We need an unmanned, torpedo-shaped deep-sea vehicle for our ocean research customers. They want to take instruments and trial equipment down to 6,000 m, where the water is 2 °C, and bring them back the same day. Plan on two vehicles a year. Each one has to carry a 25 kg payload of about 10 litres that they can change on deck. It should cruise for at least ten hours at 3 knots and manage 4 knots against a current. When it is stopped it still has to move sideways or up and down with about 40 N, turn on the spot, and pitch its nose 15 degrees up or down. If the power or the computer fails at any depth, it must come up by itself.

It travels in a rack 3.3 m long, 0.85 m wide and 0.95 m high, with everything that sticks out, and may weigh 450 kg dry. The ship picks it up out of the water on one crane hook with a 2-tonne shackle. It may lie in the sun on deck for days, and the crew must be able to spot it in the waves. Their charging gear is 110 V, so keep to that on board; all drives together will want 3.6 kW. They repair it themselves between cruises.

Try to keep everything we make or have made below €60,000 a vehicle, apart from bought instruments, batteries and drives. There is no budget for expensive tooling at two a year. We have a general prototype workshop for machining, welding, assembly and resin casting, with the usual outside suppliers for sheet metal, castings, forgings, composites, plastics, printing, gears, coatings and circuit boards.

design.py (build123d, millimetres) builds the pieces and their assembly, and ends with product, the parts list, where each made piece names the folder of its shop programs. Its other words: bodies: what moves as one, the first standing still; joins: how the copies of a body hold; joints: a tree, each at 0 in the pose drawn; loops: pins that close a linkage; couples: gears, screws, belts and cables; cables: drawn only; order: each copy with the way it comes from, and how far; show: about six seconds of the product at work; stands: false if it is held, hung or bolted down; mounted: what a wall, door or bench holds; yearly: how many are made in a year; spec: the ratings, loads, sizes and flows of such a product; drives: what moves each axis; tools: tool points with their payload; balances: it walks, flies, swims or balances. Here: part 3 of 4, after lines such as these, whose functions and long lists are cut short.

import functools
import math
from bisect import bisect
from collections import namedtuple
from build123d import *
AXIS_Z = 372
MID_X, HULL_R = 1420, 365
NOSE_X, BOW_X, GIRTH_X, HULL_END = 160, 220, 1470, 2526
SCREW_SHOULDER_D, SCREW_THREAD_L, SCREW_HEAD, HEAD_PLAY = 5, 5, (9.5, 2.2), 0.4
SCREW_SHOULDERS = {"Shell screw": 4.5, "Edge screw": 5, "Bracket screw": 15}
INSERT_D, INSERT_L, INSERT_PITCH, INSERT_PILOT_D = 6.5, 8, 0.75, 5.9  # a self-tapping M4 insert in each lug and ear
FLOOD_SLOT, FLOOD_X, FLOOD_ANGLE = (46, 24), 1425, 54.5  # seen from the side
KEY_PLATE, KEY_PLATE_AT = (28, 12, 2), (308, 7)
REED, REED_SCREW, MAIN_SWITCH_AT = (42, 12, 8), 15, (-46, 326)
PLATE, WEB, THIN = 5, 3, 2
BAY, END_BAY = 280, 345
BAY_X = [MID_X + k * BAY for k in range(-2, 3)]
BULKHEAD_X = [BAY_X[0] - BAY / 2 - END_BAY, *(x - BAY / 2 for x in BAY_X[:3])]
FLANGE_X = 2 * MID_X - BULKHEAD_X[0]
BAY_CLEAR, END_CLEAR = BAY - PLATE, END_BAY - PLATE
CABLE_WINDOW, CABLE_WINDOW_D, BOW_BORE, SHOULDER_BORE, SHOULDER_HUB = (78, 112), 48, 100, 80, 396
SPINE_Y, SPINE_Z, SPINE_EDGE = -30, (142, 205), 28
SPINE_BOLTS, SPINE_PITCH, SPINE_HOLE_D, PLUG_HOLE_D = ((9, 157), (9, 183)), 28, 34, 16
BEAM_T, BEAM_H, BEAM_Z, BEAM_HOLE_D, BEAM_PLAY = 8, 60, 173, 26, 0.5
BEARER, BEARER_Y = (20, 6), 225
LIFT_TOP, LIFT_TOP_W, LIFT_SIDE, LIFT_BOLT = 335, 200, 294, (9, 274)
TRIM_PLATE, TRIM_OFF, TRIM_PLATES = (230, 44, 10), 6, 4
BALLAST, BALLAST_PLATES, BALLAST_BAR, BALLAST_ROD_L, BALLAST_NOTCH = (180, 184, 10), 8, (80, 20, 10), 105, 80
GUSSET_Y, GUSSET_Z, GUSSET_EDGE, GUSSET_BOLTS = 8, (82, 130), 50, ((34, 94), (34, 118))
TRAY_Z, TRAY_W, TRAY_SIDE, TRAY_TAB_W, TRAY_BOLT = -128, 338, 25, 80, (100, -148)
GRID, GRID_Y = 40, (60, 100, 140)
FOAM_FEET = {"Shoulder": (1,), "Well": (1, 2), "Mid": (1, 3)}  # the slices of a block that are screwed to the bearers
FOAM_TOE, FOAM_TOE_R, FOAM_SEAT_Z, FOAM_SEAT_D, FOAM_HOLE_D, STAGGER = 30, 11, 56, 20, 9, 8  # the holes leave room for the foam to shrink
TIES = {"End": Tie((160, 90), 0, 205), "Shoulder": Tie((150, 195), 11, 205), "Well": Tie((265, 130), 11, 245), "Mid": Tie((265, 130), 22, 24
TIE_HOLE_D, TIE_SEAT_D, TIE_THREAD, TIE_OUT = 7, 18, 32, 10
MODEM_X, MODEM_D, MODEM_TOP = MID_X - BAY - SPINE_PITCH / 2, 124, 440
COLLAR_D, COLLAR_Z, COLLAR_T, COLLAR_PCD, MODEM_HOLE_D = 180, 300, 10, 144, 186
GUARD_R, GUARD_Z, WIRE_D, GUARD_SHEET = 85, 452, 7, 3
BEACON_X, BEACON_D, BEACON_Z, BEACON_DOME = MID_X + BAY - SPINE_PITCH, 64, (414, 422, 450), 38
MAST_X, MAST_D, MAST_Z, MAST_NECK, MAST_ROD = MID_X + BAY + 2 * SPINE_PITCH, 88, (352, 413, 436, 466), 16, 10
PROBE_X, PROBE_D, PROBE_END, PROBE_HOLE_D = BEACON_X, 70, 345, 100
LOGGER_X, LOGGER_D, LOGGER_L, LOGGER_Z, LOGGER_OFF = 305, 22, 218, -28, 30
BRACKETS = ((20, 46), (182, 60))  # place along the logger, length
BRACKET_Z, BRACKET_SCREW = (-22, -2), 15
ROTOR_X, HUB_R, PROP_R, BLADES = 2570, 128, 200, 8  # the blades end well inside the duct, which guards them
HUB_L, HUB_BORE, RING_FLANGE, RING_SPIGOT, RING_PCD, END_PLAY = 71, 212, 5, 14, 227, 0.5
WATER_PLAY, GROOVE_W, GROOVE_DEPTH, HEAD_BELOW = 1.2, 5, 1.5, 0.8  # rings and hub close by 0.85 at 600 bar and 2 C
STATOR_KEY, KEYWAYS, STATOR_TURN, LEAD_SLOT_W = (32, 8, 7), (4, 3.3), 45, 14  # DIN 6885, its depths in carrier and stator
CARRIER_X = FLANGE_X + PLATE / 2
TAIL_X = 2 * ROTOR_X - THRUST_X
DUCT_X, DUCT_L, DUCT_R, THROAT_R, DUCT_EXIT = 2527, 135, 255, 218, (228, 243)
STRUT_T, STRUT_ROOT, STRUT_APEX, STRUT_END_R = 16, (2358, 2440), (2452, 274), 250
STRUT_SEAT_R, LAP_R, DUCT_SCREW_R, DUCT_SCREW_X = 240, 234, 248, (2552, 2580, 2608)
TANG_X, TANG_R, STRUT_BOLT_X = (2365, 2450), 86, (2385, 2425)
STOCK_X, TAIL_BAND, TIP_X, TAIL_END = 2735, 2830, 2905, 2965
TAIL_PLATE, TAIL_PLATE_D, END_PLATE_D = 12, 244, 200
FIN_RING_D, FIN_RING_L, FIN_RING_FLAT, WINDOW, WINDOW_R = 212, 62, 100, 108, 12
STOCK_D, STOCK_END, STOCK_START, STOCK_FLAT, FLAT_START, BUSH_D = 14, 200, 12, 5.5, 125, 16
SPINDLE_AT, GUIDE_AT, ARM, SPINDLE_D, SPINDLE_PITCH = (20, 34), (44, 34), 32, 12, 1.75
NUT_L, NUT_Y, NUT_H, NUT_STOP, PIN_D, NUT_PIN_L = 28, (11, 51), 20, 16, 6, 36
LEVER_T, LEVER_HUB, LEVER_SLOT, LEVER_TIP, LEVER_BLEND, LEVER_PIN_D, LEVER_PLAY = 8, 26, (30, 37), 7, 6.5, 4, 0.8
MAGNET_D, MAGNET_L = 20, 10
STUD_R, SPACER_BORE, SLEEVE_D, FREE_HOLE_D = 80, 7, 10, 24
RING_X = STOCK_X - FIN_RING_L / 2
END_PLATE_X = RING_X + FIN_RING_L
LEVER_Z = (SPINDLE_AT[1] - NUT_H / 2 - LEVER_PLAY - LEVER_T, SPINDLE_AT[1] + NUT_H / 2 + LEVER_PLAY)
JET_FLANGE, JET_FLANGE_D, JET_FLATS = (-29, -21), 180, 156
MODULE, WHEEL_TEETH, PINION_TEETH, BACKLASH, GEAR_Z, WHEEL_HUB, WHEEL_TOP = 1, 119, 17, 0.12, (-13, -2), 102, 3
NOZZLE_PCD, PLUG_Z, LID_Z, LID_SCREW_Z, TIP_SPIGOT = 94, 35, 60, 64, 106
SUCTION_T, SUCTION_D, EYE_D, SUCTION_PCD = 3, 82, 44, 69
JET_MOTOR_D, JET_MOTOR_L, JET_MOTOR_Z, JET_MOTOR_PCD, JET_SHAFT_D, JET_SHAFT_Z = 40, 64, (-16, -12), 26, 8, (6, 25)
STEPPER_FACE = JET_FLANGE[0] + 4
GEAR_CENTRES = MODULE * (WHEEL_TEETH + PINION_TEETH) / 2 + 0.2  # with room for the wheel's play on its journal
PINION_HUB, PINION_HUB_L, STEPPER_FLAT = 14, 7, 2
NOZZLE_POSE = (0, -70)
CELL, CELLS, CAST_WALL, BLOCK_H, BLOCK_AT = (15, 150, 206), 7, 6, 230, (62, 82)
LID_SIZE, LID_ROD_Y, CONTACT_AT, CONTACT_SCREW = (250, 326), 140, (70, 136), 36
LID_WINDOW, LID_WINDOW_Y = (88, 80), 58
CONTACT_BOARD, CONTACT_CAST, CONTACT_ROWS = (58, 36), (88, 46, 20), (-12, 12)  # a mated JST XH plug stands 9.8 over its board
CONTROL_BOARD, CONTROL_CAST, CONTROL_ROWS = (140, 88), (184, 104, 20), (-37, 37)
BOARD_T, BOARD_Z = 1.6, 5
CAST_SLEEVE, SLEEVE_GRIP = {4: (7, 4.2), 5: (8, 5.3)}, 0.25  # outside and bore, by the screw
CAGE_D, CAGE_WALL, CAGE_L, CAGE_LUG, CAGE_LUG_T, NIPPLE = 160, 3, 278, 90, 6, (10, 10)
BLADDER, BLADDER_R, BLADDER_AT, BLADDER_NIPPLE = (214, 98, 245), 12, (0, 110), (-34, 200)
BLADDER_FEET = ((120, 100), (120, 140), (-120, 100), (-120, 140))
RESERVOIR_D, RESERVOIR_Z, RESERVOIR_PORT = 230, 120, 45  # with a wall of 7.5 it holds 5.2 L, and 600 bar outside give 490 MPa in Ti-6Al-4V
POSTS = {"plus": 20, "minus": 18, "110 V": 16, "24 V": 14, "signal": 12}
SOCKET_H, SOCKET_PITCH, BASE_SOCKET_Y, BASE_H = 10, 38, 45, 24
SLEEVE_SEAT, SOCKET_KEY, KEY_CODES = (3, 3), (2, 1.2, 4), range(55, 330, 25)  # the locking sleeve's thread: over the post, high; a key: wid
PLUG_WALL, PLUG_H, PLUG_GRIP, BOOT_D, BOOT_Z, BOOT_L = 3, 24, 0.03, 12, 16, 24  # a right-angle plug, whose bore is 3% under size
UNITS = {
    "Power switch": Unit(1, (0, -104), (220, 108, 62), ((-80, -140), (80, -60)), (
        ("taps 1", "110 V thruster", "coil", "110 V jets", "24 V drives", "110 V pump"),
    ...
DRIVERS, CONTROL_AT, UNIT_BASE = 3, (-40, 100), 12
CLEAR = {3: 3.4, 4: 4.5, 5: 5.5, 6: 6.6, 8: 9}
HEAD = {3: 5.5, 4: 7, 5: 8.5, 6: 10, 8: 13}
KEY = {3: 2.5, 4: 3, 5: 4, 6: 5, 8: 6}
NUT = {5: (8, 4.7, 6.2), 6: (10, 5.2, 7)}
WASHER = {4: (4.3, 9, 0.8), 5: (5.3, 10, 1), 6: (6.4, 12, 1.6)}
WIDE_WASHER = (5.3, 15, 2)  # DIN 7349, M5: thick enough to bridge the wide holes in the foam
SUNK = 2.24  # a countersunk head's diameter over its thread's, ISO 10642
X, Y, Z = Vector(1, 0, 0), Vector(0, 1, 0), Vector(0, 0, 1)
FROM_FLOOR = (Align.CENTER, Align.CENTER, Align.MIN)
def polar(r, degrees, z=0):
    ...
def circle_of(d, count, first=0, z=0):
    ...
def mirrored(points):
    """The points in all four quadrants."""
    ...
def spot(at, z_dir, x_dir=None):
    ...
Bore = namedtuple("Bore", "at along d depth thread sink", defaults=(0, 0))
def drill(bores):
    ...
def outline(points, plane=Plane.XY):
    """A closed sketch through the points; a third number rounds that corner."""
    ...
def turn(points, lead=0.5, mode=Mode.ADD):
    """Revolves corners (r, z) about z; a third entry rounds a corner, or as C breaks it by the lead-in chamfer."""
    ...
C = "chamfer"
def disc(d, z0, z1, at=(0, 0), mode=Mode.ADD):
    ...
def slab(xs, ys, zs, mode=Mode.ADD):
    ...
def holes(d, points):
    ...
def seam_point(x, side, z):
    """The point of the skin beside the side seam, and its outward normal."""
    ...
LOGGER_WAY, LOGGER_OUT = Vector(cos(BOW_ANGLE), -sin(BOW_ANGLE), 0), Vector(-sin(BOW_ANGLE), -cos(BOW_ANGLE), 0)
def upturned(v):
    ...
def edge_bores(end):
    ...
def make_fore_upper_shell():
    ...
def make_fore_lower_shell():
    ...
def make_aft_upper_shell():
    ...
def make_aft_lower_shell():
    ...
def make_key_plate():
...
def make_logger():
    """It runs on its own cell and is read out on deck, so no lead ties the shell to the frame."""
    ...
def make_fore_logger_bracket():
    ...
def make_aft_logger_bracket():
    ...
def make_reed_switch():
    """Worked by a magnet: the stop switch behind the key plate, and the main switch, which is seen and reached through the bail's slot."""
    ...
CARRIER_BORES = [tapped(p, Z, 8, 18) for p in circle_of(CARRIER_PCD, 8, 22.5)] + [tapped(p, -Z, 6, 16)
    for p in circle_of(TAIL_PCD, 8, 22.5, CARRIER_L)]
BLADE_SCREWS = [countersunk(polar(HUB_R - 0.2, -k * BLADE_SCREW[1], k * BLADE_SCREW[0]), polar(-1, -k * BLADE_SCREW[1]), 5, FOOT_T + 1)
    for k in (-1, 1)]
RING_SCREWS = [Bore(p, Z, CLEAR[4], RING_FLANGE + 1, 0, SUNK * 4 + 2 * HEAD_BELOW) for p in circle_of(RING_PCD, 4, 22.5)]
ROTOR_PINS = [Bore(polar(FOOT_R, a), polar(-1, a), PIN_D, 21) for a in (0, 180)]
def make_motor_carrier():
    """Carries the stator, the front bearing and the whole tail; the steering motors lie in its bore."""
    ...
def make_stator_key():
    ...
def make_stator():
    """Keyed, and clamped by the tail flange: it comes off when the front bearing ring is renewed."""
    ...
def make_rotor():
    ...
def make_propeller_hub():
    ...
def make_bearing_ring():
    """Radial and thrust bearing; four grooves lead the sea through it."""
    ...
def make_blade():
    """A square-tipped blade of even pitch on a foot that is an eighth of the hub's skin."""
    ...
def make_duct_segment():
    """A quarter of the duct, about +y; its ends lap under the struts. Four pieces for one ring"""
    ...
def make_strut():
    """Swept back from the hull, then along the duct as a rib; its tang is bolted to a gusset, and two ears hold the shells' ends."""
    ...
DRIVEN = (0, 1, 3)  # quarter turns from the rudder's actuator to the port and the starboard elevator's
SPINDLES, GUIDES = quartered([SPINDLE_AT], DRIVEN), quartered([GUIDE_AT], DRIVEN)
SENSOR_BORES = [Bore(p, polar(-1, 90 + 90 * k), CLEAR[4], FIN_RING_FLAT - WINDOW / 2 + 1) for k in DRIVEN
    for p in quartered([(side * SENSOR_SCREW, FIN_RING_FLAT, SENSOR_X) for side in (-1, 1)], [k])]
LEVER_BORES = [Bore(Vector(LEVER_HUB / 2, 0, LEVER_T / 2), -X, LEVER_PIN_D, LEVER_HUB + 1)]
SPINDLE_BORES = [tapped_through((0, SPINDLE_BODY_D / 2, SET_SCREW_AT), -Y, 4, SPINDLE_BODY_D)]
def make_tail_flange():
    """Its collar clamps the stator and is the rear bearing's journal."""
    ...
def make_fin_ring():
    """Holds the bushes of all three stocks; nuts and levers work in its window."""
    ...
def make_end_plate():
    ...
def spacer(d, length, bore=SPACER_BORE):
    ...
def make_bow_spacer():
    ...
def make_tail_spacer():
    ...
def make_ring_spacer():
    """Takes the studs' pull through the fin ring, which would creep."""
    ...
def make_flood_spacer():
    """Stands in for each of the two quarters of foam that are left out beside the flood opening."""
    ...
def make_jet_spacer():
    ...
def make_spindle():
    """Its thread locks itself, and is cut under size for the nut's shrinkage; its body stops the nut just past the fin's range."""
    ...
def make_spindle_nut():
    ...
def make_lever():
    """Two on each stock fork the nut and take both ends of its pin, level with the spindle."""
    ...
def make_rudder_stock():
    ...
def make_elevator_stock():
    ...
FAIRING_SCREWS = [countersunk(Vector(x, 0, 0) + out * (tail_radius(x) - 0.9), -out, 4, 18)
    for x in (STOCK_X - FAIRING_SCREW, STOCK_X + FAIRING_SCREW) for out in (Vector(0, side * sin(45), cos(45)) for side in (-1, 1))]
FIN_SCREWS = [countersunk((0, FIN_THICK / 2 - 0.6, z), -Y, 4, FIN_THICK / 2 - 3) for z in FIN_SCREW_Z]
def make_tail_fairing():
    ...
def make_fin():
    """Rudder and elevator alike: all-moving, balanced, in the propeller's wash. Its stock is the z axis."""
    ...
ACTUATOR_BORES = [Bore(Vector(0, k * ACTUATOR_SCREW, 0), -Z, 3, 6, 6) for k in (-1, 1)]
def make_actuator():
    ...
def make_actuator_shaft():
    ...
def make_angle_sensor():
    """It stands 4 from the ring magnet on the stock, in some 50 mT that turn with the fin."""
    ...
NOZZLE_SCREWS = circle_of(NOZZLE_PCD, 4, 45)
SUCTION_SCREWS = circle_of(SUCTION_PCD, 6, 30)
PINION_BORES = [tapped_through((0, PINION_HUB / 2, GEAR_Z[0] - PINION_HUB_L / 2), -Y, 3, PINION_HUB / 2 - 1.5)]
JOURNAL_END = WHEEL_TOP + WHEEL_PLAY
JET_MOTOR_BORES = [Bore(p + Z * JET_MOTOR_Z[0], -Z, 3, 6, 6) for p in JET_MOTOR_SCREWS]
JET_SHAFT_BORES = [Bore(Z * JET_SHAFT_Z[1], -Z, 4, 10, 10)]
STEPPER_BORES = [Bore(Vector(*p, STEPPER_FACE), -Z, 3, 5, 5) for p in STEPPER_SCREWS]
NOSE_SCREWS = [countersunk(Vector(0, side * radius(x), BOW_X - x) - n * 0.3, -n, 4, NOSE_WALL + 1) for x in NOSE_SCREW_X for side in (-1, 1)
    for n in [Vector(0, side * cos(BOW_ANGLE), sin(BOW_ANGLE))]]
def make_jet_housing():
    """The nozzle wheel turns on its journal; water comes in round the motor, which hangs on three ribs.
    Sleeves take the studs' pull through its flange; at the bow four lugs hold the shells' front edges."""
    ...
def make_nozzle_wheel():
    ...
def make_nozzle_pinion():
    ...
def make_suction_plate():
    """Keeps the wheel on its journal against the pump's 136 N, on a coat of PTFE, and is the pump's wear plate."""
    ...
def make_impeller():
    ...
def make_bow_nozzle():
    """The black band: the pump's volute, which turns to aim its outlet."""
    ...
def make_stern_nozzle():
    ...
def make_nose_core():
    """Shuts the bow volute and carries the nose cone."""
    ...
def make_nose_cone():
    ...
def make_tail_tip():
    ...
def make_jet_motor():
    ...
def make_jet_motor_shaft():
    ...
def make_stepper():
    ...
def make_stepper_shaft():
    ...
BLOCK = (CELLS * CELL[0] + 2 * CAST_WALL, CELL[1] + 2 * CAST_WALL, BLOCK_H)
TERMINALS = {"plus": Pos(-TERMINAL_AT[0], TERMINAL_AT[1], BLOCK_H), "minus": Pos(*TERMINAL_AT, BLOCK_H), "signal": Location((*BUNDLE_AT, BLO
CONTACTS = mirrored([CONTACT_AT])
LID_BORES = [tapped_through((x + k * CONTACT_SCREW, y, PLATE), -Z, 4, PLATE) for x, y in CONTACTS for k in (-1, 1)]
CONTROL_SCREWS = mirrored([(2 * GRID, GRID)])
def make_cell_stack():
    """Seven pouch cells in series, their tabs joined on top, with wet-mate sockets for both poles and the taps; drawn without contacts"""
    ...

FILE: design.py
def plug(service):
    """Its rubber body grips the post, and its skirt is the locking sleeve; the lead leaves along x."""
    post, (width, proud, length), (wider, seat) = POSTS[service], SOCKET_KEY, SLEEVE_SEAT
    with BuildPart() as piece:
        turn([(0, 0), (post / 2 + PLUG_WALL, 0), (post / 2 + PLUG_WALL, PLUG_H, C), (0, PLUG_H)], 1)
        with Locations(spot(Z * BOOT_Z, X)):
            Cylinder(BOOT_D / 2, BOOT_L, align=FROM_FLOOR)
        disc(post + wider, 0, seat, mode=Mode.SUBTRACT)
        disc(post * (1 - PLUG_GRIP), seat, SOCKET_H, mode=Mode.SUBTRACT)
        for a in key_angles(service, 0):
            with Locations(Rot(0, 0, a)):
                slab((0, post / 2 + proud + 0.1), (-width / 2 - 0.1, width / 2 + 0.1), (seat, seat + length + 0.1), Mode.SUBTRACT)
    return piece.part


def make_battery_cast():
    with BuildPart() as piece:
        Box(*BLOCK, align=FROM_FLOOR)
        fillet(piece.edges().filter_by(Axis.Z), 3)
        add(make_cell_stack(), mode=Mode.SUBTRACT)
    return piece.part


def make_battery_lid():
    with BuildPart() as piece:
        with BuildSketch():
            RectangleRounded(*LID_SIZE, 8)
            with Locations(*mirrored([(BLOCK_AT[0], LID_WINDOW_Y)])):
                RectangleRounded(*LID_WINDOW, 12, mode=Mode.SUBTRACT)
            holes(CLEAR[5], [(0, side * LID_ROD_Y) for side in (-1, 1)])
        extrude(amount=PLATE)
        drill(LID_BORES)
    return piece.part


def bare_board(size):
    with BuildPart() as piece:
        Box(*size, BOARD_T, align=FROM_FLOOR)
    return piece.part


def make_contact_board():
    return bare_board(CONTACT_BOARD)


def make_control_board():
    return bare_board(CONTROL_BOARD)


def board_cast(size, board, rows, screws, d):
    """Silicone all round a board. Its leads are plugged in on the bench and the rows poured full, 3.6 over the plugs; drawn open"""
    with BuildPart() as piece:
        Box(*size, align=FROM_FLOOR)
        fillet(piece.edges().filter_by(Axis.Z), 4)
        with Locations((0, 0, BOARD_Z)):
            Box(*board, BOARD_T, align=FROM_FLOOR, mode=Mode.SUBTRACT)
        for y in rows:
            slab((4 - board[0] / 2, board[0] / 2 - 4), (y - 4.5, y + 4.5), (BOARD_Z + BOARD_T, size[2]), Mode.SUBTRACT)
        for at in screws:
            disc(CAST_SLEEVE[d][0] - SLEEVE_GRIP, 0, size[2], at, Mode.SUBTRACT)
    return piece.part


def make_contact_cast():
    return board_cast(CONTACT_CAST, CONTACT_BOARD, CONTACT_ROWS, [(k * CONTACT_SCREW, 0) for k in (-1, 1)], 4)


def make_control_cast():
    return board_cast(CONTROL_CAST, CONTROL_BOARD, CONTROL_ROWS, CONTROL_SCREWS, 5)


def make_tank_cage():
    """Keeps a flexible tank in place and lets the sea at it."""
    r = CAGE_D / 2
    with BuildPart() as piece:
        with BuildSketch():
            SlotCenterToCenter(2 * CAGE_LUG, 20)
            holes(CLEAR[5], [(way * CAGE_LUG, 0) for way in (-1, 1)])
        extrude(amount=CAGE_LUG_T)
        revolve(outline([(0, 0), (r, 0), (r, CAGE_L, 24), (0, CAGE_L)], Plane.XZ))
        revolve(outline([(0, 0), (r - CAGE_WALL, 0), (r - CAGE_WALL, CAGE_L - CAGE_WALL, 24 - CAGE_WALL), (0, CAGE_L - CAGE_WALL)], Plane.XZ),
            mode=Mode.SUBTRACT)
        disc(NIPPLE[0] + 2, 0, CAGE_L, mode=Mode.SUBTRACT)
        for a in range(0, 180, 45):
            with BuildSketch(Plane.XZ.rotated((0, 0, a + 22.5))):
                with Locations((0, 0.27 * CAGE_L), (0, 0.66 * CAGE_L)):
                    SlotOverall(90, 30, 90)
            extrude(amount=CAGE_D, both=True, mode=Mode.SUBTRACT)
    return piece.part


def make_tank():
    """A flexible tank, half full at level trim; either one filled pitches the vehicle by 15 degrees or more. Drawn full"""
    r, top = CAGE_D / 2 - CAGE_WALL, CAGE_L - CAGE_WALL
    with BuildPart() as piece:
        revolve(outline([(0, 0), (r, 0, 12), (r, top, 24), (0, top)], Plane.XZ))
        disc(NIPPLE[0], top, CAGE_L + NIPPLE[1])
    return piece.part


BLADDER_PORT = spot((BLADDER[0] / 2, *BLADDER_NIPPLE), X)
BLADDER_LUGS = [Vector(p) - Vector(BLADDER_AT) for p in BLADDER_FEET]


def make_oil_bladder():
    """Full at the surface; at depth the sea presses its oil back into the reservoir."""
    with BuildPart() as piece:
        Box(*BLADDER, align=FROM_FLOOR)
        fillet(piece.edges(), BLADDER_R)
        with Locations(BLADDER_PORT):
            disc(NIPPLE[0], 0, CAGE_WALL + NIPPLE[1])
    return piece.part


def make_bladder_cage():
    """Open below, with a slot for the nipple: it is set over the bladder and bolted to the tray."""
    length, width, height = BLADDER
    with BuildPart() as piece:
        Box(length + 2 * CAGE_WALL, width + 2 * CAGE_WALL, height + CAGE_WALL, align=FROM_FLOOR)
        fillet(piece.edges().group_by(Axis.Z)[-1] + piece.edges().filter_by(Axis.Z), BLADDER_R)
        with BuildSketch():
            with Locations(*((0, p.Y) for p in BLADDER_LUGS[:2])):
                SlotCenterToCenter(2 * BLADDER_LUGS[0].X, 20)
            holes(CLEAR[5], BLADDER_LUGS)
        extrude(amount=CAGE_LUG_T)
        with BuildPart(mode=Mode.SUBTRACT) as room:
            Box(*BLADDER, align=FROM_FLOOR)
            fillet(room.edges().group_by(Axis.Z)[-1] + room.edges().filter_by(Axis.Z), BLADDER_R - CAGE_WALL)
        with BuildSketch(Plane.XZ):
            with Locations((0, height / 2)), GridLocations(50, 110, 4, 2):
                SlotOverall(90, 30, 90)
        extrude(amount=width, both=True, mode=Mode.SUBTRACT)
        with BuildSketch(Plane.YZ):
            with Locations((BLADDER_NIPPLE[0], 0)):
                SlotCenterToCenter(2 * BLADDER_NIPPLE[1], NIPPLE[0] + 2, 90)
        extrude(amount=length, mode=Mode.SUBTRACT)
    return piece.part


def sockets(name):
    """Where the sockets and hose nipples stand on a unit's top, by their names."""
    rows, top = UNITS[name].sockets, UNITS[name].size[2]
    return {socket: Pos((i - (len(row) - 1) / 2) * SOCKET_PITCH, (j - (len(rows) - 1) / 2) * SOCKET_PITCH, top) for j, row in enumerate(rows)
        for i, socket in enumerate(row) if socket}


def unit_bores(name):
    return [Bore(Vector(p) - Vector(UNITS[name].at), Z, 5, 10, 10) for p in UNITS[name].feet]


def fit_out(name):
    fitted = []
    for socket, place in sockets(name).items():
        service = next((kind for kind in (*POSTS, "hose") if socket.startswith(kind)), "signal")
        if service == "hose":
            with Locations(place):
                disc(NIPPLE[0], 0, SOCKET_H)
        else:
            wet_socket(place, service, fitted.count(service))
        fitted.append(service)
    drill(unit_bores(name))


def cast_block(name):
    with BuildPart() as piece:
        Box(*UNITS[name].size, align=FROM_FLOOR)
        fillet(piece.edges().filter_by(Axis.Z), 5)
        fit_out(name)
    return piece.part


def canister(name):
    length, width, height = UNITS[name].size
    with BuildPart() as piece:
        Box(length, width, UNIT_BASE, align=FROM_FLOOR)
        fillet(piece.edges().filter_by(Axis.Z), 5)
        turn([(0, UNIT_BASE), (width / 2 - 2, UNIT_BASE), (width / 2 - 2, height, C), (0, height)], 3)
        fit_out(name)
    return piece.part


PUMP_LANTERN = (40, 62)  # between the pump's head and its motor, where the coupling turns


def pump(name):
    width, _, height = UNITS[name].size
    with BuildPart() as piece:
        Box(width, width, PUMP_LANTERN[0], align=FROM_FLOOR)
        fillet(piece.edges().filter_by(Axis.Z), 5)
        disc(width - 2, PUMP_LANTERN[0], height - UNIT_BASE)
        with BuildSketch(Plane.XY.offset(height - UNIT_BASE)):
            RectangleRounded(width, width, 5)
        extrude(amount=UNIT_BASE)
        slab((-width, width), (-16, 16), PUMP_LANTERN, Mode.SUBTRACT)
        disc(8.06, PUMP_LANTERN[0] - 15, PUMP_LANTERN[1] + 15, mode=Mode.SUBTRACT)
        fit_out(name)
    return piece.part


def make_pump_shaft():
    with BuildPart() as piece:
        disc(8, PUMP_LANTERN[0] - 14.95, PUMP_LANTERN[1] + 14.95)
        disc(24, PUMP_LANTERN[0] + 2, PUMP_LANTERN[1] - 2)
        slab((10, 14), (-12, 12), PUMP_LANTERN, Mode.SUBTRACT)
    return piece.part


RESERVOIR_OUT = Pos(0, 0, RESERVOIR_Z) * Rot(0, RESERVOIR_PORT, 0) * Pos(0, 0, RESERVOIR_D / 2)


def make_oil_reservoir():
    """A sphere on its saddle. Sealed at 0.6 bar, with no charge of gas: the sea fills it through the pump's valve, and the pump empties it by a dip tube."""
    with BuildPart() as piece:
        Box(*UNITS["Oil reservoir"].size, align=FROM_FLOOR)
        with Locations((0, 0, RESERVOIR_Z)):
            Sphere(RESERVOIR_D / 2, rotation=(0, 0, 90))
        with Locations(RESERVOIR_OUT):
            disc(2 * NIPPLE[0], -2, 4)
            disc(NIPPLE[0], 4, NIPPLE[1])
        fit_out("Oil reservoir")
    return piece.part


# ---------------------------------------------------------------- standard parts


def hexagon_socket(af, top, depth):
    with BuildSketch(Plane.XY.offset(top)) as socket:
        RegularPolygon(af / 2, 6, major_radius=False)
    extrude(socket.sketch, -depth, mode=Mode.SUBTRACT)

@functools.cache
def cap_screw(d, length):
    with BuildPart() as piece:
        turn([(0, -length), (d / 2, -length, C), (d / 2, 0), (HEAD[d] / 2, 0), (HEAD[d] / 2, d, C), (0, d)], 0.1 * d)
        hexagon_socket(KEY[d], d, 0.55 * d)
    return piece.part


@functools.cache
def sunk_screw(d, length):
    with BuildPart() as piece:
        turn([(0, -length), (d / 2, -length, C), (d / 2, (1 - SUNK) * d / 2), (SUNK * d / 2, 0), (0, 0)], 0.1 * d)
        hexagon_socket(KEY[d - 1], 0, 0.44 * d)
    return piece.part


@functools.cache
def shoulder_screw(name):
    """M4, with a button head; z = 0 is the shoulder's seat."""
    r, shank, under, top = SCREW_HEAD[0] / 2, SCREW_SHOULDER_D / 2, SCREW_SHOULDERS[name], SCREW_SHOULDERS[name] + SCREW_HEAD[1]
    with BuildPart() as piece:
        with BuildSketch(Plane.XZ):
            with BuildLine():
                Polyline((1.6, top), (0, top), (0, -SCREW_THREAD_L), (1.6, -SCREW_THREAD_L), (2, 0.4 - SCREW_THREAD_L), (2, 0), (shank, 0), (shank, under),
                    (r, under), (r, under + 0.4))
                RadiusArc((r, under + 0.4), (1.6, top), -6)
            make_face()
        revolve()
        hexagon_socket(KEY[3], top, 2)
    return piece.part


@functools.cache
def tapping_screw(d, length):
    with BuildPart() as piece:
        turn([(0, -length), (0.1 * d, -length), (d / 2, 0.8 * d - length), (d / 2, 0), (0.95 * d, 0), (0.95 * d, 0.48 * d), (0.62 * d, 0.83 * d),
                (0, 0.83 * d)])
        for turned in (0, 90):
            with Locations(Location((0, 0, 0.83 * d), turned)):
                Box(0.9 * d, 0.22 * d, 0.9 * d, mode=Mode.SUBTRACT)
    return piece.part


def set_screw(d, length):
    with BuildPart() as piece:
        turn([(0, -length), (d / 2, -length, C), (d / 2, 0), (0, 0)], 0.12 * d)
        hexagon_socket(d / 2, 0, d / 2)
    return piece.part


@functools.cache
def lock_nut(d):
    af, height, total = NUT[d]
    with BuildPart() as piece:
        with BuildSketch():
            RegularPolygon(af / 2, 6, major_radius=False)
        extrude(amount=height)
        turn([(0, height), (0.47 * af, height), (0.47 * af, total, C), (0, total)], 0.7)
        disc(d, 0, total, mode=Mode.SUBTRACT)
    return piece.part


def washer(d):
    bore, outside, thick = WASHER[d]
    return spacer(outside, thick, bore)


def cast_sleeve(d, length):
    return spacer(CAST_SLEEVE[d][0], length, CAST_SLEEVE[d][1])


def make_edge_insert():
    with BuildPart() as piece:
        turn([(2, 0), (INSERT_D / 2, 0), (INSERT_D / 2, -INSERT_L, C), (2, -INSERT_L)])
    return piece.part


def make_grommet():
    bore, groove, lip = (CABLE_WINDOW_D / 2 + k for k in (-2, 0, 3))
    side = [(groove, PLATE / 2), (lip, PLATE / 2), (lip, PLATE / 2 + 1.5, C), (bore, PLATE / 2 + 1.5, C)]
    with BuildPart() as piece:
        turn([*side, *((r, -z, *rest) for r, z, *rest in side[::-1])])
    return piece.part


def spring_pin(d, length):
    with BuildPart() as piece:
        turn([(0.3 * d, 0), (d / 2, 0, C), (d / 2, length, C), (0.3 * d, length)])
        slab((0, d), (-0.3, 0.3), (0, length), Mode.SUBTRACT)
    return piece.part


def rod(d, z0, z1):
    with BuildPart() as piece:
        turn([(0, z0), (d / 2, z0, C), (d / 2, z1, C), (0, z1)], min(0.1 * d, 0.1 * (z1 - z0)))
    return piece.part


def bush(d, collar, length):
    """A flanged polymer bush with a wall of 1, ISO 3547; it stands on its flange's underside."""
    with BuildPart() as piece:
        turn([(d / 2 + 0.02, 1, C), (collar / 2, 1), (collar / 2, 0), (d / 2 + 1, 0), (d / 2 + 1, 1 - length, C), (d / 2 + 0.02, 1 - length)], 0.3)
    return piece.part


# ---------------------------------------------------------------- where each copy stands

HULL = Pos(0, 0, AXIS_Z)
END_FOR_END = Pos(2 * MID_X, 0, 0) * Rot(0, 0, 180)
FLIP = Rot(180, 0, 0)


def roll(degrees, x=0):
    return HULL * Pos(x, 0, 0) * Rot(degrees, 0, 0)


def station(x):
    return HULL * spot((x, 0, 0), X, Y)


def both_ends(*places):
    return [*places, *(END_FOR_END * p for p in places)]


def seats(frames, bores, lift=0):
    """Screws whose heads bear lift above the mouths of these holes."""
    return [f * spot(b.at - b.along * lift, -b.along) for f in frames for b in bores]


def standing(frames, points, z=0, turned=Location()):
    return [f * Pos(Vector(p) + Z * z) * turned for f in frames for p in points]


def nuts_on(bolts):
    return [place * Pos(0, 0, -grip) * FLIP for place, grip in bolts]


def washers_under(bolts, d):
    return [place * Pos(0, 0, -WASHER[d][2]) for place, _ in bolts]


def foam_block(bay, half):
    """One block's slices, from the tip toward mid-body, then its ties, washers and nuts."""
    (kinds, faces), ((y, z), seat, length) = FOAMS[bay], TIES[bay]
    parts = []
    for kind, x0, x1 in zip(kinds, faces, faces[1:]):
        if half is HALVES[1] and x0 < FLOOD_X < x1:
            parts += [("Flood spacer", half * spot((x1, side * y, z), -X)) for side in (-1, 1)]
        else:
            parts.append((f"{bay} foam {kind}", half * spot((x1, 0, 0), -X, -Y)))
            parts += [(f"{bay} foam {kind}", half * spot((x0, 0, 0), X, Y))] * ((bay, kind) in FOAM_GAPS)
    tie, x = "Long tie" if length > TIES["End"].length else "Short tie", faces[0] + seat
    fixings = [(tie, x - TIE_OUT, -X), ("Tie washer", x, -X), ("Tie nut", x - WASHER[6][2], -X)]
    fixings += [("Tie nut", faces[-1] + PLATE, X)] * (bay == "End")
    return parts + [(name, half * spot((x, side * y, z), way)) for name, x, way in fixings for side in (-1, 1)]


def bulkhead_bolts(points, flange_of, free):
    """Each bolt passes a bulkhead and the flanges of the bays before and behind it, toward mid-body; its x is the side that is free."""
    bolts = []
    for k, x in enumerate(BAY_X[0] + BAY * (n - 0.5) for n in range(6)):
        way = 1 if x < MID_X else -1
        outer, inner = [flange_of(n) if 0 <= n < 5 else 0 for n in (k - 1, k)][::way]
        bolts += [(HULL * spot((x - way * (PLATE / 2 + outer), *p), X * -way, free), outer + PLATE + inner) for p in points]
    return bolts


HALVES = [roll(0), roll(180)]
# Foam lifts 124 kg and makes the vehicle weightless. Two lower blocks of the fore body are left out: that offsets the drives in the stern,
# and with the ballast it keeps the centre of gravity low against the propeller's torque
BUT_FORE_LOWER = [HALVES[0], *both_ends(*HALVES)[2:]]
FOAM_HALVES = {"End": BUT_FORE_LOWER, "Shoulder": BUT_FORE_LOWER, "Well": both_ends(*HALVES), "Mid": HALVES}
FOAM_BLOCKS = [foam_block(bay, half) for bay, halves in FOAM_HALVES.items() for half in halves]
FOAM_PARTS = [pair for block in FOAM_BLOCKS for pair in block]
FOAM_SEATS = [half * Pos(x + side * STAGGER, side * BEARER_Y, FOAM_SEAT_Z) for bay in FOAM_FEET for half in FOAM_HALVES[bay]
    for x in foot_stations(bay) for side in (-1, 1)]
SPINES = [roll(180, x) for x in BAY_X] + [roll(0, x) for x in BAY_X if x != MID_X]
TRAYS = [Pos(x, 0, AXIS_Z + TRAY_Z) for x in BAY_X]
GUSSETS = [roll(a, BULKHEAD_X[0] + END_BAY / 2) for a in (0, 180)] + [END_FOR_END * roll(a, BULKHEAD_X[0] + END_BAY / 2) for a in range(0, 360, 90)]
STRUTS = [roll(a) for a in range(0, 360, 90)]
FLOOR_BOLTS = bulkhead_bolts([(-y, -z) for y, z in SPINE_BOLTS], lambda bay: WEB,
    -Y) + bulkhead_bolts([(side * TRAY_BOLT[0], TRAY_BOLT[1]) for side in (-1, 1)], lambda bay: THIN, -Z)
TOP_BOLTS = bulkhead_bolts(SPINE_BOLTS, lambda bay: PLATE if bay == 2 else WEB, Y)
TOP_BOLTS += [(HULL * spot((MID_X + way * (BAY + PLATE) / 2, *LIFT_BOLT), X * way, Y), 2 * PLATE) for way in (-1, 1)]
END_BOLTS = [(g * spot((x, *p), X, Z), 2 * PLATE) for x in (END_CLEAR / 2 + PLATE, PLATE - END_CLEAR / 2) for g in GUSSETS for p in GUSSET_BOLTS]
BEAM_BOLTS = [(s * spot((0, SPINE_Y - BEAM_T, BEAM_Z), -Y), BEAM_T + WEB) for s in SPINES]
TRIM_STACK = SPINES[0] * Pos(0, 0, SPINE_Z[1] - WEB - TRIM_PLATE[2])
TRIM_BOLTS = [(p, WEB + TRIM_PLATES * TRIM_PLATE[2]) for p in seats([TRIM_STACK], TRIM_BORES, WEB)]
STRUT_BOLTS = [(s * spot((x, STRUT_T / 2 + WASHER[6][2], sum(GUSSET_Z) / 2), Y), WASHER[6][2] + STRUT_T + PLATE) for s in STRUTS
    for x in STRUT_BOLT_X]
BALLAST_TOP = roll(180, BALLAST_X) * Pos(0, 0, SPINE_Z[1])
BALLAST_SEATS = standing([BALLAST_TOP], BALLAST_RODS, BALLAST_PLATES * BALLAST[2])
CAGES, BLADDER_CAGE = both_ends(station(BULKHEAD_X[1]) * spot((0, 0, -PLATE / 2), -Z, polar(1, 45))), TRAYS[2] * Pos(BLADDER_AT)
CAGE_FIXINGS = [(p, WASHER[5][2] + CAGE_LUG_T + t) for cages, lugs, t in ((CAGES, circle_of(2 * CAGE_LUG, 2), PLATE), ([BLADDER_CAGE], BLADDER_LUGS, THIN))
    for p in standing(cages, lugs, WASHER[5][2] + CAGE_LUG_T)]
RAIL_NUTS = seats(HALVES, RAIL_SCREWS[1:], -2 * PLATE - 0.1)
EDGE_SEATS = seats(HALVES, edge_bores("fore") + edge_bores("aft"), HEAD_PLAY - SCREW_SHOULDERS["Edge screw"])
CONTROL = TRAYS[4] * Pos(CONTROL_AT)
CONTROL_BOLTS = [(p, WASHER[5][2] + CONTROL_CAST[2] + THIN) for p in standing([CONTROL], CONTROL_SCREWS, WASHER[5][2] + CONTROL_CAST[2])]
BLOCKS = [TRAYS[0] * Location((x, y, 0), 0 if y > 0 else 180) for x, y in mirrored([BLOCK_AT])]
BATTERY_LID = TRAYS[0] * Pos(0, 0, BLOCK_H)
LID_RODS = [(0, side * LID_ROD_Y) for side in (-1, 1)]
CONTACT_BLOCKS = [BATTERY_LID * Location((x, y, PLATE), 180 if y > 0 else 0) for x, y in CONTACTS]
PLUG_WAYS = {"plus": (0, 270, 0, 180), "minus": (90, 0, 180, 0)}  # of each block's leads, in degrees from aft toward starboard
POLE_PLUGS = {pole: [Location((block * TERMINALS[pole]).position, way) for block, way in zip(BLOCKS, ways)] for pole, ways in PLUG_WAYS.items()}
TAP_PLUGS = [block * TERMINALS["signal"] for block in BLOCKS]
UNIT_PLACES = {name: [TRAYS[u.bay] * Pos(u.at) * Pos(k * GRID, 0, 0) for k in range(DRIVERS if name == "Motor driver" else 1)] for name,
    u in UNITS.items()}
MODEM, LOG, RELEASE, BEACON, MAST = roll(0, MODEM_X), roll(180, MODEM_X), END_FOR_END * roll(180, MID_X), roll(0, BEACON_X), roll(0, MAST_X)
PROBE = roll(180, PROBE_X) * Rot(0, 0, 180)
LOG_PLUG = LOG * BASE_SOCKET
LOGGER = HULL * LOGGER_FRAME
REEDS = [frame * spot((a.at + b.at) / 2 + out * off, out, (b.at - a.at).normalized())
    for frame, (a, b), out, off in ((HULL, REED_THREADS, -upturned(LOGGER_OUT), PLATE), (roll(0, MID_X), SWITCH_BORES, Y, 0))]
PROPELLER = station(ROTOR_X)
CARRIER, STATOR = (station(x) * Rot(0, 0, STATOR_TURN) for x in (CARRIER_X, ROTOR_X))
BLADE_PLACES = [PROPELLER * Rot(0, 0, k * 360 / BLADES) for k in range(BLADES)]
RINGS = [PROPELLER * side * Pos(0, 0, -HUB_L / 2 - RING_FLANGE) for side in (Location(), FLIP)]
FINS = [roll(90 * k, STOCK_X) for k in range(4)]
STEERED = [FINS[k] for k in DRIVEN]
LEVERS = [fin * Pos(0, 0, z) for fin in STEERED for z in LEVER_Z]
ACTUATORS = [station(TAIL_X) * Rot(0, 0, 90 * k) * Pos(SPINDLE_AT) for k in DRIVEN]
JETS = [HULL * spot((BOW_X, 0, 0), -X, Z), HULL * spot((TAIL_BAND, 0, 0), X, -Z)]
NOZZLES = [jet * Rot(0, 0, a) for jet, a in zip(JETS, NOZZLE_POSE)]
STEPPERS = [jet * Pos(GEAR_CENTRES, 0, 0) for jet in JETS]
PINIONS = [s * Rot(0, 0, -a * WHEEL_TEETH % 360 / PINION_TEETH) for s, a in zip(STEPPERS, NOZZLE_POSE)]
FRAME_BOLTS, SHORT_GRIP = FLOOR_BOLTS + TOP_BOLTS + BEAM_BOLTS + END_BOLTS, PLATE + 2 * WEB
STUD_END, GUIDE_L = JET_FLANGE[1] + 13, END_PLATE_X + PLATE - TAIL_X

PLACES = {
    "Fore upper shell": HALVES[:1], "Fore lower shell": HALVES[1:], "Aft upper shell": HALVES[:1], "Aft lower shell": HALVES[1:],
    "Shell screw": seats(HALVES, SEAM_THREADS[2:]), "Edge screw": seats(HALVES, SEAM_THREADS[:2]) + EDGE_SEATS, "Edge insert": EDGE_SEATS,
    "Key plate": [HULL * spot(*seam_point(KEY_PLATE_AT[0], 1, KEY_PLATE_AT[1]), upturned(LOGGER_WAY))],
    **{name: [place for kind, place in FOAM_PARTS if kind == name] for name, _ in sorted(dict(FOAM_PARTS).items())},
    "Bearer": standing([station(MID_X)], [(side * BEARER_Y, 0) for side in (-1, 1)]),
    "Foam washer": FOAM_SEATS, "Foam screw": [seat * Pos(0, 0, WIDE_WASHER[2]) for seat in FOAM_SEATS],
    "Bow bulkhead": [station(BULKHEAD_X[0])],
    "Shoulder bulkhead": both_ends(station(BULKHEAD_X[1])),
    "Grommet": standing(both_ends(station(BULKHEAD_X[1])), [(side * CABLE_WINDOW[0], CABLE_WINDOW[1]) for side in (-1, 1)]),
    "Bay bulkhead": both_ends(station(BULKHEAD_X[2])),
    "Mid bulkhead": both_ends(station(BULKHEAD_X[3])),
    "Stern flange": [station(FLANGE_X)],
    "Spine web": SPINES, "Beam": [roll(180, MID_X), roll(0, MID_X)],
    "Lifting web": [roll(0, MID_X)], "Bail": [roll(0, MID_X)],
    "Charge socket": [roll(0, MID_X)], "Socket screw": seats([roll(0, MID_X)], CHARGE_BORES, PLATE),
    "Trim plate": [TRIM_STACK * Pos(0, 0, -k * TRIM_PLATE[2]) for k in range(TRIM_PLATES)], "Trim bolt": [place for place, _ in TRIM_BOLTS],
    "Gusset": GUSSETS, "Tray": TRAYS, "Side rail": HALVES,
    "Rail screw": seats(HALVES, RAIL_SCREWS[:1]), "Rail bolt": seats(HALVES, RAIL_SCREWS[1:]),
    "Rail washer": [p * FLIP for p in RAIL_NUTS], "Rail nut": nuts_on((p, WASHER[5][2]) for p in RAIL_NUTS),
    "Ballast bar": [BALLAST_TOP * spot(sum(BALLAST_RODS, Vector()) / 2 - Z * (WEB + BALLAST_BAR[2] / 2), X, Y)],
    "Ballast rod": standing([BALLAST_TOP], BALLAST_RODS, BALLAST_ROD_L - WEB - BALLAST_BAR[2]),
    "Ballast plate": [BALLAST_TOP * Pos(0, 0, k * BALLAST[2]) for k in range(BALLAST_PLATES)],
    "Ballast washer": BALLAST_SEATS, "Ballast nut": [p * Pos(0, 0, WASHER[6][2]) for p in BALLAST_SEATS],
    "Frame bolt": [place for place, grip in FRAME_BOLTS if grip <= SHORT_GRIP],
    "Lifting bolt": [place for place, grip in FRAME_BOLTS if grip > SHORT_GRIP],
    "Frame nut": nuts_on(FRAME_BOLTS + TRIM_BOLTS + STRUT_BOLTS),
    "Strut bolt": [place for place, _ in STRUT_BOLTS], "Strut washer": washers_under(STRUT_BOLTS, 6),
    "Modem": [MODEM], "Doppler log": [LOG], "Release magnet": [RELEASE], "Beacon": [BEACON], "Beacon head": [BEACON], "Mast": [MAST],
    "Antenna": [MAST], "Water probe": [PROBE], "Modem deck": [MODEM],
    "Deck screw": [MODEM * spot(b.at + b.along * PLATE, b.along) for b in DECK_BORES],
    "Spine screw": seats([LOG], WIDE_FEET, WEB) + seats([RELEASE, PROBE], NARROW_FEET, WEB) + seats([MODEM], WIDE_FEET, WEB) + seats([BEACON],
        NARROW_FEET, WEB),
    "Mast screw": seats([MAST], MAST_FEET, WEB),
    "Drop weight": [Pos(MID_X, 0, 0)],
    "Guard foot": [MODEM * Pos(0, 0, COLLAR_Z)], "Guard hoop": [MODEM * Pos(0, 0, GUARD_Z)], "Fore guard blade": [MODEM], "Aft guard blade": [MODEM],
    "Guard post": standing([MODEM], circle_of(2 * GUARD_R, 4, 45), GUARD_FOOT_Z),
    "Guard screw": seats([MODEM], COLLAR_BORES, GUARD_SHEET),
    "Logger": [LOGGER], "Fore logger bracket": [LOGGER], "Aft logger bracket": [LOGGER],
    "Logger screw": standing([LOGGER], [(s, 0) for s, _ in BRACKETS], BRACKET_Z[1] - LOGGER_Z - 5),
    "Bracket screw": seats(HALVES[1:], BRACKET_THREADS),
    "Reed switch": REEDS[:1], "Main switch": REEDS[1:], "Reed screw": standing(REEDS, [(k * REED_SCREW, 0) for k in (-1, 1)], REED[2]),
    "Cell stack": BLOCKS, "Battery cast": BLOCKS, "Battery lid": [BATTERY_LID],
    "Power plug": POLE_PLUGS["plus"], "Return plug": POLE_PLUGS["minus"], "Signal plug": [*TAP_PLUGS, LOG_PLUG],
    "Lid rod": standing([BATTERY_LID], LID_RODS, 16),
    "Contact cast": CONTACT_BLOCKS, "Contact board": [p * Pos(0, 0, BOARD_Z) for p in CONTACT_BLOCKS],
    "Contact sleeve": seats([BATTERY_LID], LID_BORES), "Contact washer": seats([BATTERY_LID], LID_BORES, CONTACT_CAST[2]),
    "Contact screw": seats([BATTERY_LID], LID_BORES, CONTACT_CAST[2] + WASHER[4][2]),
    "Control sleeve": standing([CONTROL], CONTROL_SCREWS), "Tray washer": washers_under(CAGE_FIXINGS + CONTROL_BOLTS, 5),
    "Control cast": [CONTROL], "Control board": [CONTROL * Pos(0, 0, BOARD_Z)], "Control bolt": [place for place, _ in CONTROL_BOLTS],
    "Tank cage": CAGES, "Trim tank": CAGES, "Bladder cage": [BLADDER_CAGE], "Oil bladder": [BLADDER_CAGE],
    "Cage bolt": [place for place, _ in CAGE_FIXINGS],
    "Tray nut": nuts_on(CAGE_FIXINGS + CONTROL_BOLTS) + standing([BATTERY_LID], LID_RODS, PLATE) + standing(TRAYS[:1], LID_RODS, -THIN, FLIP),
    **UNIT_PLACES,
    "Trim pump shaft": UNIT_PLACES["Trim pump"], "Buoyancy pump shaft": UNIT_PLACES["Buoyancy pump"],
    "Unit screw": [p for name, places in UNIT_PLACES.items() for p in seats(places, unit_bores(name), THIN)],
    "Motor carrier": [CARRIER], "Carrier screw": seats([CARRIER], CARRIER_BORES[:8], PLATE), "Stator key": [CARRIER],
    "Stator": [STATOR], "Rotor": [PROPELLER], "Propeller hub": [PROPELLER], "Rotor pin": seats([PROPELLER], ROTOR_PINS, -20),
    "Bearing ring": RINGS, "Ring screw": seats(RINGS, RING_SCREWS, -HEAD_BELOW), "Blade": BLADE_PLACES,
    "Blade screw": seats(BLADE_PLACES, BLADE_SCREWS),
    "Strut": STRUTS, "Duct segment": [roll(45 + 90 * k, DUCT_X) for k in range(4)],
    "Duct screw": standing(STRUTS, [(x, 0) for x in DUCT_SCREW_X], DUCT_SCREW_R),
    "Tail flange": [station(TAIL_X)], "Tail screw": seats([CARRIER], CARRIER_BORES[8:], TAIL_PLATE),
    "Actuator": ACTUATORS, "Actuator shaft": ACTUATORS, "Actuator screw": seats(ACTUATORS, ACTUATOR_BORES, TAIL_PLATE),
    "Spindle": ACTUATORS, "Spindle set screw": seats(ACTUATORS, SPINDLE_BORES, -0.5),
    "Front spindle bush": [a * Pos(0, 0, TAIL_PLATE) for a in ACTUATORS],
    "Rear spindle bush": [a * Pos(0, 0, END_PLATE_X - TAIL_X) * FLIP for a in ACTUATORS],
    "Guide rod": standing([station(TAIL_X)], GUIDES),
    "Spindle nut": STEERED, "Nut pin": standing(STEERED, [(0, ARM)], SPINDLE_AT[1] - NUT_PIN_L / 2),
    "Lever": LEVERS, "Lever pin": seats(LEVERS, LEVER_BORES, -LEVER_HUB), "Lever magnet": [lever * FLIP for lever in LEVERS[1::2]],
    "Fin ring": [station(STOCK_X)], "End plate": [station(END_PLATE_X)],
    "Stock bush": [f * Pos(0, 0, FIN_RING_FLAT) for f in FINS] + [f * Pos(0, 0, WINDOW / 2) * FLIP for f in FINS],
    "Angle sensor": STEERED, "Sensor screw": seats([station(STOCK_X)], SENSOR_BORES),
    "Rudder stock": STEERED[:1], "Elevator stock": STEERED[1:], "Fin": FINS, "Fin screw": seats(FINS, FIN_SCREWS),
    "Tail fairing": HALVES, "Fairing screw": seats(HALVES, FAIRING_SCREWS),
    "Bow spacer": standing([station(BOW_X - JET_FLANGE[0])], STUDS),
    "Tail spacer": standing([station(TAIL_X + TAIL_PLATE)], STUDS),
    "Ring spacer": standing([station(RING_X)], STUDS),
    "Jet spacer": standing([station(END_PLATE_X + PLATE)], STUDS),
    "Bow stud": standing(JETS[:1], STUDS, STUD_END), "Tail stud": standing(JETS[1:], STUDS, STUD_END),
    "Stud sleeve": standing(JETS, STUDS, JET_FLANGE[0]), "Stud washer": standing(JETS, STUDS, JET_FLANGE[1]),
    "Stud nut": standing(JETS, STUDS, JET_FLANGE[1] + WASHER[6][2]) + standing([station(BULKHEAD_X[0])], STUDS, PLATE / 2),
    "Jet housing": JETS, "Jet motor": JETS, "Jet motor shaft": JETS, "Impeller": JETS, "Suction plate": JETS,
    "Jet motor screw": seats(JETS, JET_MOTOR_BORES, JET_MOTOR_Z[1] - JET_MOTOR_Z[0]),
    "Impeller screw": seats(JETS, JET_SHAFT_BORES, 4),
    "Suction screw": standing(JETS, SUCTION_SCREWS, JOURNAL_END + SUCTION_T),
    "Stepper": STEPPERS, "Stepper shaft": PINIONS, "Stepper screw": seats(STEPPERS, STEPPER_BORES, JET_FLANGE[1] - STEPPER_FACE),
    "Nozzle pinion": PINIONS, "Pinion set screw": seats(PINIONS, PINION_BORES, STEPPER_FLAT + 5 - PINION_HUB / 2), "Nozzle wheel": NOZZLES,
    "Bow nozzle": NOZZLES[:1], "Nose core": NOZZLES[:1], "Nose cone": NOZZLES[:1], "Nose screw": seats(NOZZLES[:1], NOSE_SCREWS),
    "Stern nozzle": NOZZLES[1:], "Tail tip": NOZZLES[1:], "Nozzle screw": standing(NOZZLES, NOZZLE_SCREWS, LID_SCREW_Z),
}


def copies(name, piece):
    return [place * piece for place in PLACES[name]]


if __name__ == "__main__":
    assembly = Compound(children=[
        *copies("Fore upper shell", make_fore_upper_shell()),  # Fore upper shell
        *copies("Fore lower shell", make_fore_lower_shell()),  # Fore lower shell
        *copies("Aft upper shell", make_aft_upper_shell()),  # Aft upper shell
        *copies("Aft lower shell", make_aft_lower_shell()),  # Aft lower shell
        *copies("Shell screw", shoulder_screw("Shell screw")),  # Shell screw
        *copies("Edge screw", shoulder_screw("Edge screw")),  # Edge screw
        *copies("Edge insert", make_edge_insert()),  # Edge insert
        *copies("Key plate", make_key_plate()),  # Key plate
        *copies("End foam A", make_end_foam_a()),  # End foam A
        *copies("End foam B", make_end_foam_b()),  # End foam B
        *copies("Flood spacer", make_flood_spacer()),  # Flood spacer
        *copies("Long tie", rod(6, -245, 0)),  # Long tie
        *copies("Mid foam A", make_mid_foam_a()),  # Mid foam A
        *copies("Mid foam B", make_mid_foam_b()),  # Mid foam B
        *copies("Mid foam C", make_mid_foam_c()),  # Mid foam C
        *copies("Short tie", rod(6, -205, 0)),  # Short tie
        *copies("Shoulder foam A", make_shoulder_foam_a()),  # Shoulder foam A
        *copies("Shoulder foam B", make_shoulder_foam_b()),  # Shoulder foam B
        *copies("Shoulder foam C", make_shoulder_foam_c()),  # Shoulder foam C
        *copies("Tie nut", lock_nut(6)),  # Tie nut
        *copies("Tie washer", washer(6)),  # Tie washer
        *copies("Well foam A", make_well_foam_a()),  # Well foam A
        *copies("Well foam B", make_well_foam_b()),  # Well foam B
        *copies("Well foam C", make_well_foam_c()),  # Well foam C
        *copies("Well foam D", make_well_foam_d()),  # Well foam D
        *copies("Bearer", make_bearer()),  # Bearer
        *copies("Foam washer", spacer(WIDE_WASHER[1], WIDE_WASHER[2], WIDE_WASHER[0])),  # Foam washer
        *copies("Foam screw", cap_screw(5, 60)),  # Foam screw
        *copies("Bow bulkhead", make_bow_bulkhead()),  # Bow bulkhead
        *copies("Shoulder bulkhead", make_shoulder_bulkhead()),  # Shoulder bulkhead
        *copies("Grommet", make_grommet()),  # Grommet
        *copies("Bay bulkhead", make_bay_bulkhead()),  # Bay bulkhead
        *copies("Mid bulkhead", make_mid_bulkhead()),  # Mid bulkhead
        *copies("Stern flange", make_stern_flange()),  # Stern flange
        *copies("Spine web", make_spine_web()),  # Spine web
        *copies("Beam", make_beam()),  # Beam
        *copies("Lifting web", make_lifting_web()),  # Lifting web
        *copies("Bail", make_bail()),  # Bail
        *copies("Charge socket", make_charge_socket()),  # Charge socket
        *copies("Socket screw", cap_screw(5, 12)),  # Socket screw
        *copies("Trim plate", make_trim_plate()),  # Trim plate
        *copies("Trim bolt", cap_screw(6, 55)),  # Trim bolt
        *copies("Ballast bar", make_ballast_bar()),  # Ballast bar
        *copies("Ballast rod", rod(6, -BALLAST_ROD_L, 0)),  # Ballast rod
        *copies("Ballast plate", make_ballast_plate()),  # Ballast plate
        *copies("Ballast washer", washer(6)),  # Ballast washer
        *copies("Ballast nut", lock_nut(6)),  # Ballast nut
        *copies("Gusset", make_gusset()),  # Gusset
        *copies("Tray", make_tray()),  # Tray
        *copies("Side rail", make_side_rail()),  # Side rail
        *copies("Rail screw", sunk_screw(5, 12)),  # Rail screw
        *copies("Rail bolt", sunk_screw(5, 20)),  # Rail bolt

        *copies("Rail washer", washer(5)),  # Rail washer
        *copies("Rail nut", lock_nut(5)),  # Rail nut
        *copies("Frame bolt", cap_screw(6, 20)),  # Frame bolt
        *copies("Lifting bolt", cap_screw(6, 25)),  # Lifting bolt
        *copies("Frame nut", lock_nut(6)),  # Frame nut
        *copies("Strut bolt", cap_screw(6, 30)),  # Strut bolt
        *copies("Strut washer", washer(6)),  # Strut washer
        *copies("Modem", make_modem()),  # Modem
        *copies("Doppler log", make_doppler_log()),  # Doppler log
        *copies("Release magnet", make_release_magnet()),  # Release magnet
        *copies("Beacon", make_beacon()),  # Beacon
        *copies("Beacon head", make_beacon_head()),  # Beacon head
        *copies("Mast", make_mast()),  # Mast
        *copies("Antenna", make_antenna()),  # Antenna
        *copies("Water probe", make_water_probe()),  # Water probe
        *copies("Modem deck", make_modem_deck()),  # Modem deck
        *copies("Deck screw", cap_screw(5, 10)),  # Deck screw
        *copies("Spine screw", cap_screw(6, 12)),  # Spine screw
        *copies("Mast screw", cap_screw(6, 16)),  # Mast screw
        *copies("Drop weight", make_drop_weight()),  # Drop weight
        *copies("Guard foot", make_guard_foot()),  # Guard foot
        *copies("Guard hoop", make_guard_hoop()),  # Guard hoop
        *copies("Fore guard blade", make_fore_guard_blade()),  # Fore guard blade
        *copies("Aft guard blade", make_aft_guard_blade()),  # Aft guard blade
        *copies("Guard post", make_guard_post()),  # Guard post
        *copies("Guard screw", cap_screw(5, 20)),  # Guard screw
        *copies("Logger", make_logger()),  # Logger
        *copies("Fore logger bracket", make_fore_logger_bracket()),  # Fore logger bracket
        *copies("Aft logger bracket", make_aft_logger_bracket()),  # Aft logger bracket
        *copies("Logger screw", cap_screw(4, 16)),  # Logger screw
        *copies("Bracket screw", shoulder_screw("Bracket screw")),  # Bracket screw
        *copies("Reed switch", make_reed_switch()),  # Reed switch
        *copies("Main switch", make_reed_switch()),  # Main switch
        *copies("Reed screw", cap_screw(4, 12)),  # Reed screw
        *copies("Cell stack", make_cell_stack()),  # Cell stack
        *copies("Battery cast", make_battery_cast()),  # Battery cast
        *copies("Battery lid", make_battery_lid()),  # Battery lid
        *copies("Power plug", plug("plus")),  # Power plug
        *copies("Return plug", plug("minus")),  # Return plug
        *copies("Signal plug", plug("signal")),  # Signal plug
        *copies("Lid rod", rod(5, -260, 0)),  # Lid rod
        *copies("Contact cast", make_contact_cast()),  # Contact cast
        *copies("Contact board", make_contact_board()),  # Contact board
        *copies("Contact sleeve", cast_sleeve(4, CONTACT_CAST[2])),  # Contact sleeve
        *copies("Contact washer", washer(4)),  # Contact washer
        *copies("Contact screw", cap_screw(4, 25)),  # Contact screw
        *copies("Control sleeve", cast_sleeve(5, CONTROL_CAST[2])),  # Control sleeve
        *copies("Tray washer", washer(5)),  # Tray washer
        *copies("Control cast", make_control_cast()),  # Control cast
        *copies("Control board", make_control_board()),  # Control board
        *copies("Control bolt", cap_screw(5, 30)),  # Control bolt
        *copies("Tank cage", make_tank_cage()),  # Tank cage
        *copies("Trim tank", make_tank()),  # Trim tank
        *copies("Bladder cage", make_bladder_cage()),  # Bladder cage
        *copies("Oil bladder", make_oil_bladder()),  # Oil bladder
        *copies("Cage bolt", cap_screw(5, 20)),  # Cage bolt
        *copies("Tray nut", lock_nut(5)),  # Tray nut
        *copies("Power switch", cast_block("Power switch")),  # Power switch
        *copies("Converter", cast_block("Converter")),  # Converter
        *copies("Navigation unit", canister("Navigation unit")),  # Navigation unit
        *copies("Depth sensor", canister("Depth sensor")),  # Depth sensor
        *copies("Emergency unit", cast_block("Emergency unit")),  # Emergency unit
        *copies("Oil reservoir", make_oil_reservoir()),  # Oil reservoir
        *copies("Buoyancy pump", pump("Buoyancy pump")),  # Buoyancy pump
        *copies("Backup battery", cast_block("Backup battery")),  # Backup battery
        *copies("Computer", cast_block("Computer")),  # Computer
        *copies("Trim pump", pump("Trim pump")),  # Trim pump
        *copies("Trim valve", cast_block("Trim valve")),  # Trim valve
        *copies("Motor driver", cast_block("Motor driver")),  # Motor driver
        *copies("Jet driver", cast_block("Jet driver")),  # Jet driver
        *copies("Thruster driver", cast_block("Thruster driver")),  # Thruster driver
        *copies("Trim pump shaft", make_pump_shaft()),  # Trim pump shaft
        *copies("Buoyancy pump shaft", make_pump_shaft()),  # Buoyancy pump shaft
        *copies("Unit screw", cap_screw(5, 10)),  # Unit screw
        *copies("Motor carrier", make_motor_carrier()),  # Motor carrier
        *copies("Carrier screw", cap_screw(8, 20)),  # Carrier screw
        *copies("Stator key", make_stator_key()),  # Stator key
        *copies("Stator", make_stator()),  # Stator
        *copies("Rotor", make_rotor()),  # Rotor
        *copies("Propeller hub", make_propeller_hub()),  # Propeller hub
        *copies("Rotor pin", rod(6, 0, 20)),  # Rotor pin
        *copies("Bearing ring", make_bearing_ring()),  # Bearing ring
        *copies("Ring screw", sunk_screw(4, 16)),  # Ring screw
        *copies("Blade", make_blade()),  # Blade
        *copies("Blade screw", sunk_screw(5, 20)),  # Blade screw
        *copies("Strut", make_strut()),  # Strut
        *copies("Duct segment", make_duct_segment()),  # Duct segment
        *copies("Duct screw", tapping_screw(4.2, 25)),  # Duct screw
        *copies("Tail flange", make_tail_flange()),  # Tail flange
        *copies("Tail screw", cap_screw(6, 25)),  # Tail screw
        *copies("Actuator", make_actuator()),  # Actuator
        *copies("Actuator shaft", make_actuator_shaft()),  # Actuator shaft
        *copies("Actuator screw", cap_screw(3, 16)),  # Actuator screw
        *copies("Spindle", make_spindle()),  # Spindle
        *copies("Spindle set screw", set_screw(4, 5)),  # Spindle set screw
        *copies("Front spindle bush", bush(10, 18, 10)),  # Front spindle bush
        *copies("Rear spindle bush", bush(6, 12, 6)),  # Rear spindle bush
        *copies("Guide rod", rod(PIN_D, 0, GUIDE_L)),  # Guide rod
        *copies("Spindle nut", make_spindle_nut()),  # Spindle nut
        *copies("Nut pin", rod(PIN_D, 0, NUT_PIN_L)),  # Nut pin
        *copies("Lever", make_lever()),  # Lever
        *copies("Lever pin", spring_pin(LEVER_PIN_D, LEVER_HUB)),  # Lever pin
        *copies("Lever magnet", spacer(MAGNET_D, MAGNET_L, STOCK_D)),  # Lever magnet
        *copies("Fin ring", make_fin_ring()),  # Fin ring
        *copies("End plate", make_end_plate()),  # End plate
        *copies("Stock bush", bush(STOCK_D, 22, 12)),  # Stock bush
        *copies("Angle sensor", make_angle_sensor()),  # Angle sensor
        *copies("Sensor screw", cap_screw(4, 55)),  # Sensor screw
        *copies("Rudder stock", make_rudder_stock()),  # Rudder stock
        *copies("Elevator stock", make_elevator_stock()),  # Elevator stock
        *copies("Fin", make_fin()),  # Fin
        *copies("Fin screw", sunk_screw(4, 16)),  # Fin screw
        *copies("Tail fairing", make_tail_fairing()),  # Tail fairing
        *copies("Fairing screw", sunk_screw(4, 25)),  # Fairing screw
        *copies("Bow spacer", make_bow_spacer()),  # Bow spacer
        *copies("Tail spacer", make_tail_spacer()),  # Tail spacer
        *copies("Ring spacer", make_ring_spacer()),  # Ring spacer
        *copies("Jet spacer", make_jet_spacer()),  # Jet spacer
        *copies("Bow stud", rod(6, -160, 0)),  # Bow stud
        *copies("Tail stud", rod(6, -210, 0)),  # Tail stud
        *copies("Stud sleeve", spacer(SLEEVE_D, JET_FLANGE[1] - JET_FLANGE[0], WASHER[6][0])),  # Stud sleeve
        *copies("Stud washer", washer(6)),  # Stud washer
        *copies("Stud nut", lock_nut(6)),  # Stud nut
        *copies("Jet housing", make_jet_housing()),  # Jet housing
        *copies("Jet motor", make_jet_motor()),  # Jet motor
        *copies("Jet motor shaft", make_jet_motor_shaft()),  # Jet motor shaft
        *copies("Impeller", make_impeller()),  # Impeller
        *copies("Suction plate", make_suction_plate()),  # Suction plate
        *copies("Jet motor screw", cap_screw(3, 8)),  # Jet motor screw
        *copies("Impeller screw", cap_screw(4, 12)),  # Impeller screw
        *copies("Suction screw", tapping_screw(2.9, 13)),  # Suction screw
        *copies("Stepper", make_stepper()),  # Stepper
        *copies("Stepper shaft", make_stepper_shaft()),  # Stepper shaft
        *copies("Stepper screw", cap_screw(3, 8)),  # Stepper screw
        *copies("Nozzle pinion", make_nozzle_pinion()),  # Nozzle pinion
        *copies("Pinion set screw", set_screw(3, 5)),  # Pinion set screw
        *copies("Nozzle wheel", make_nozzle_wheel()),  # Nozzle wheel
        *copies("Bow nozzle", make_bow_nozzle()),  # Bow nozzle
        *copies("Nose core", make_nose_core()),  # Nose core
        *copies("Nose cone", make_nose_cone()),  # Nose cone
        *copies("Nose screw", sunk_screw(4, 16)),  # Nose screw
        *copies("Stern nozzle", make_stern_nozzle()),  # Stern nozzle
        *copies("Tail tip", make_tail_tip()),  # Tail tip
        *copies("Nozzle screw", cap_screw(4, 70)),  # Nozzle screw
    ])


# ---------------------------------------------------------------- harness and hoses


def at(x, y, z, way=X):
    return Vector(x, y, AXIS_Z + z), Vector(way).normalized()


def on(place, point, way=Z):
    """A point of a piece, and the way in which a cable leaves it."""
    origin = (place * Pos(point)).position
    return origin, (place * Pos(Vector(point) + way)).position - origin


def socket(unit, name, copy=0):
    return on(UNIT_PLACES[unit][copy] * sockets(unit)[name], (0, 0, SOCKET_H))


def switch(name):
    return socket("Power switch", name)
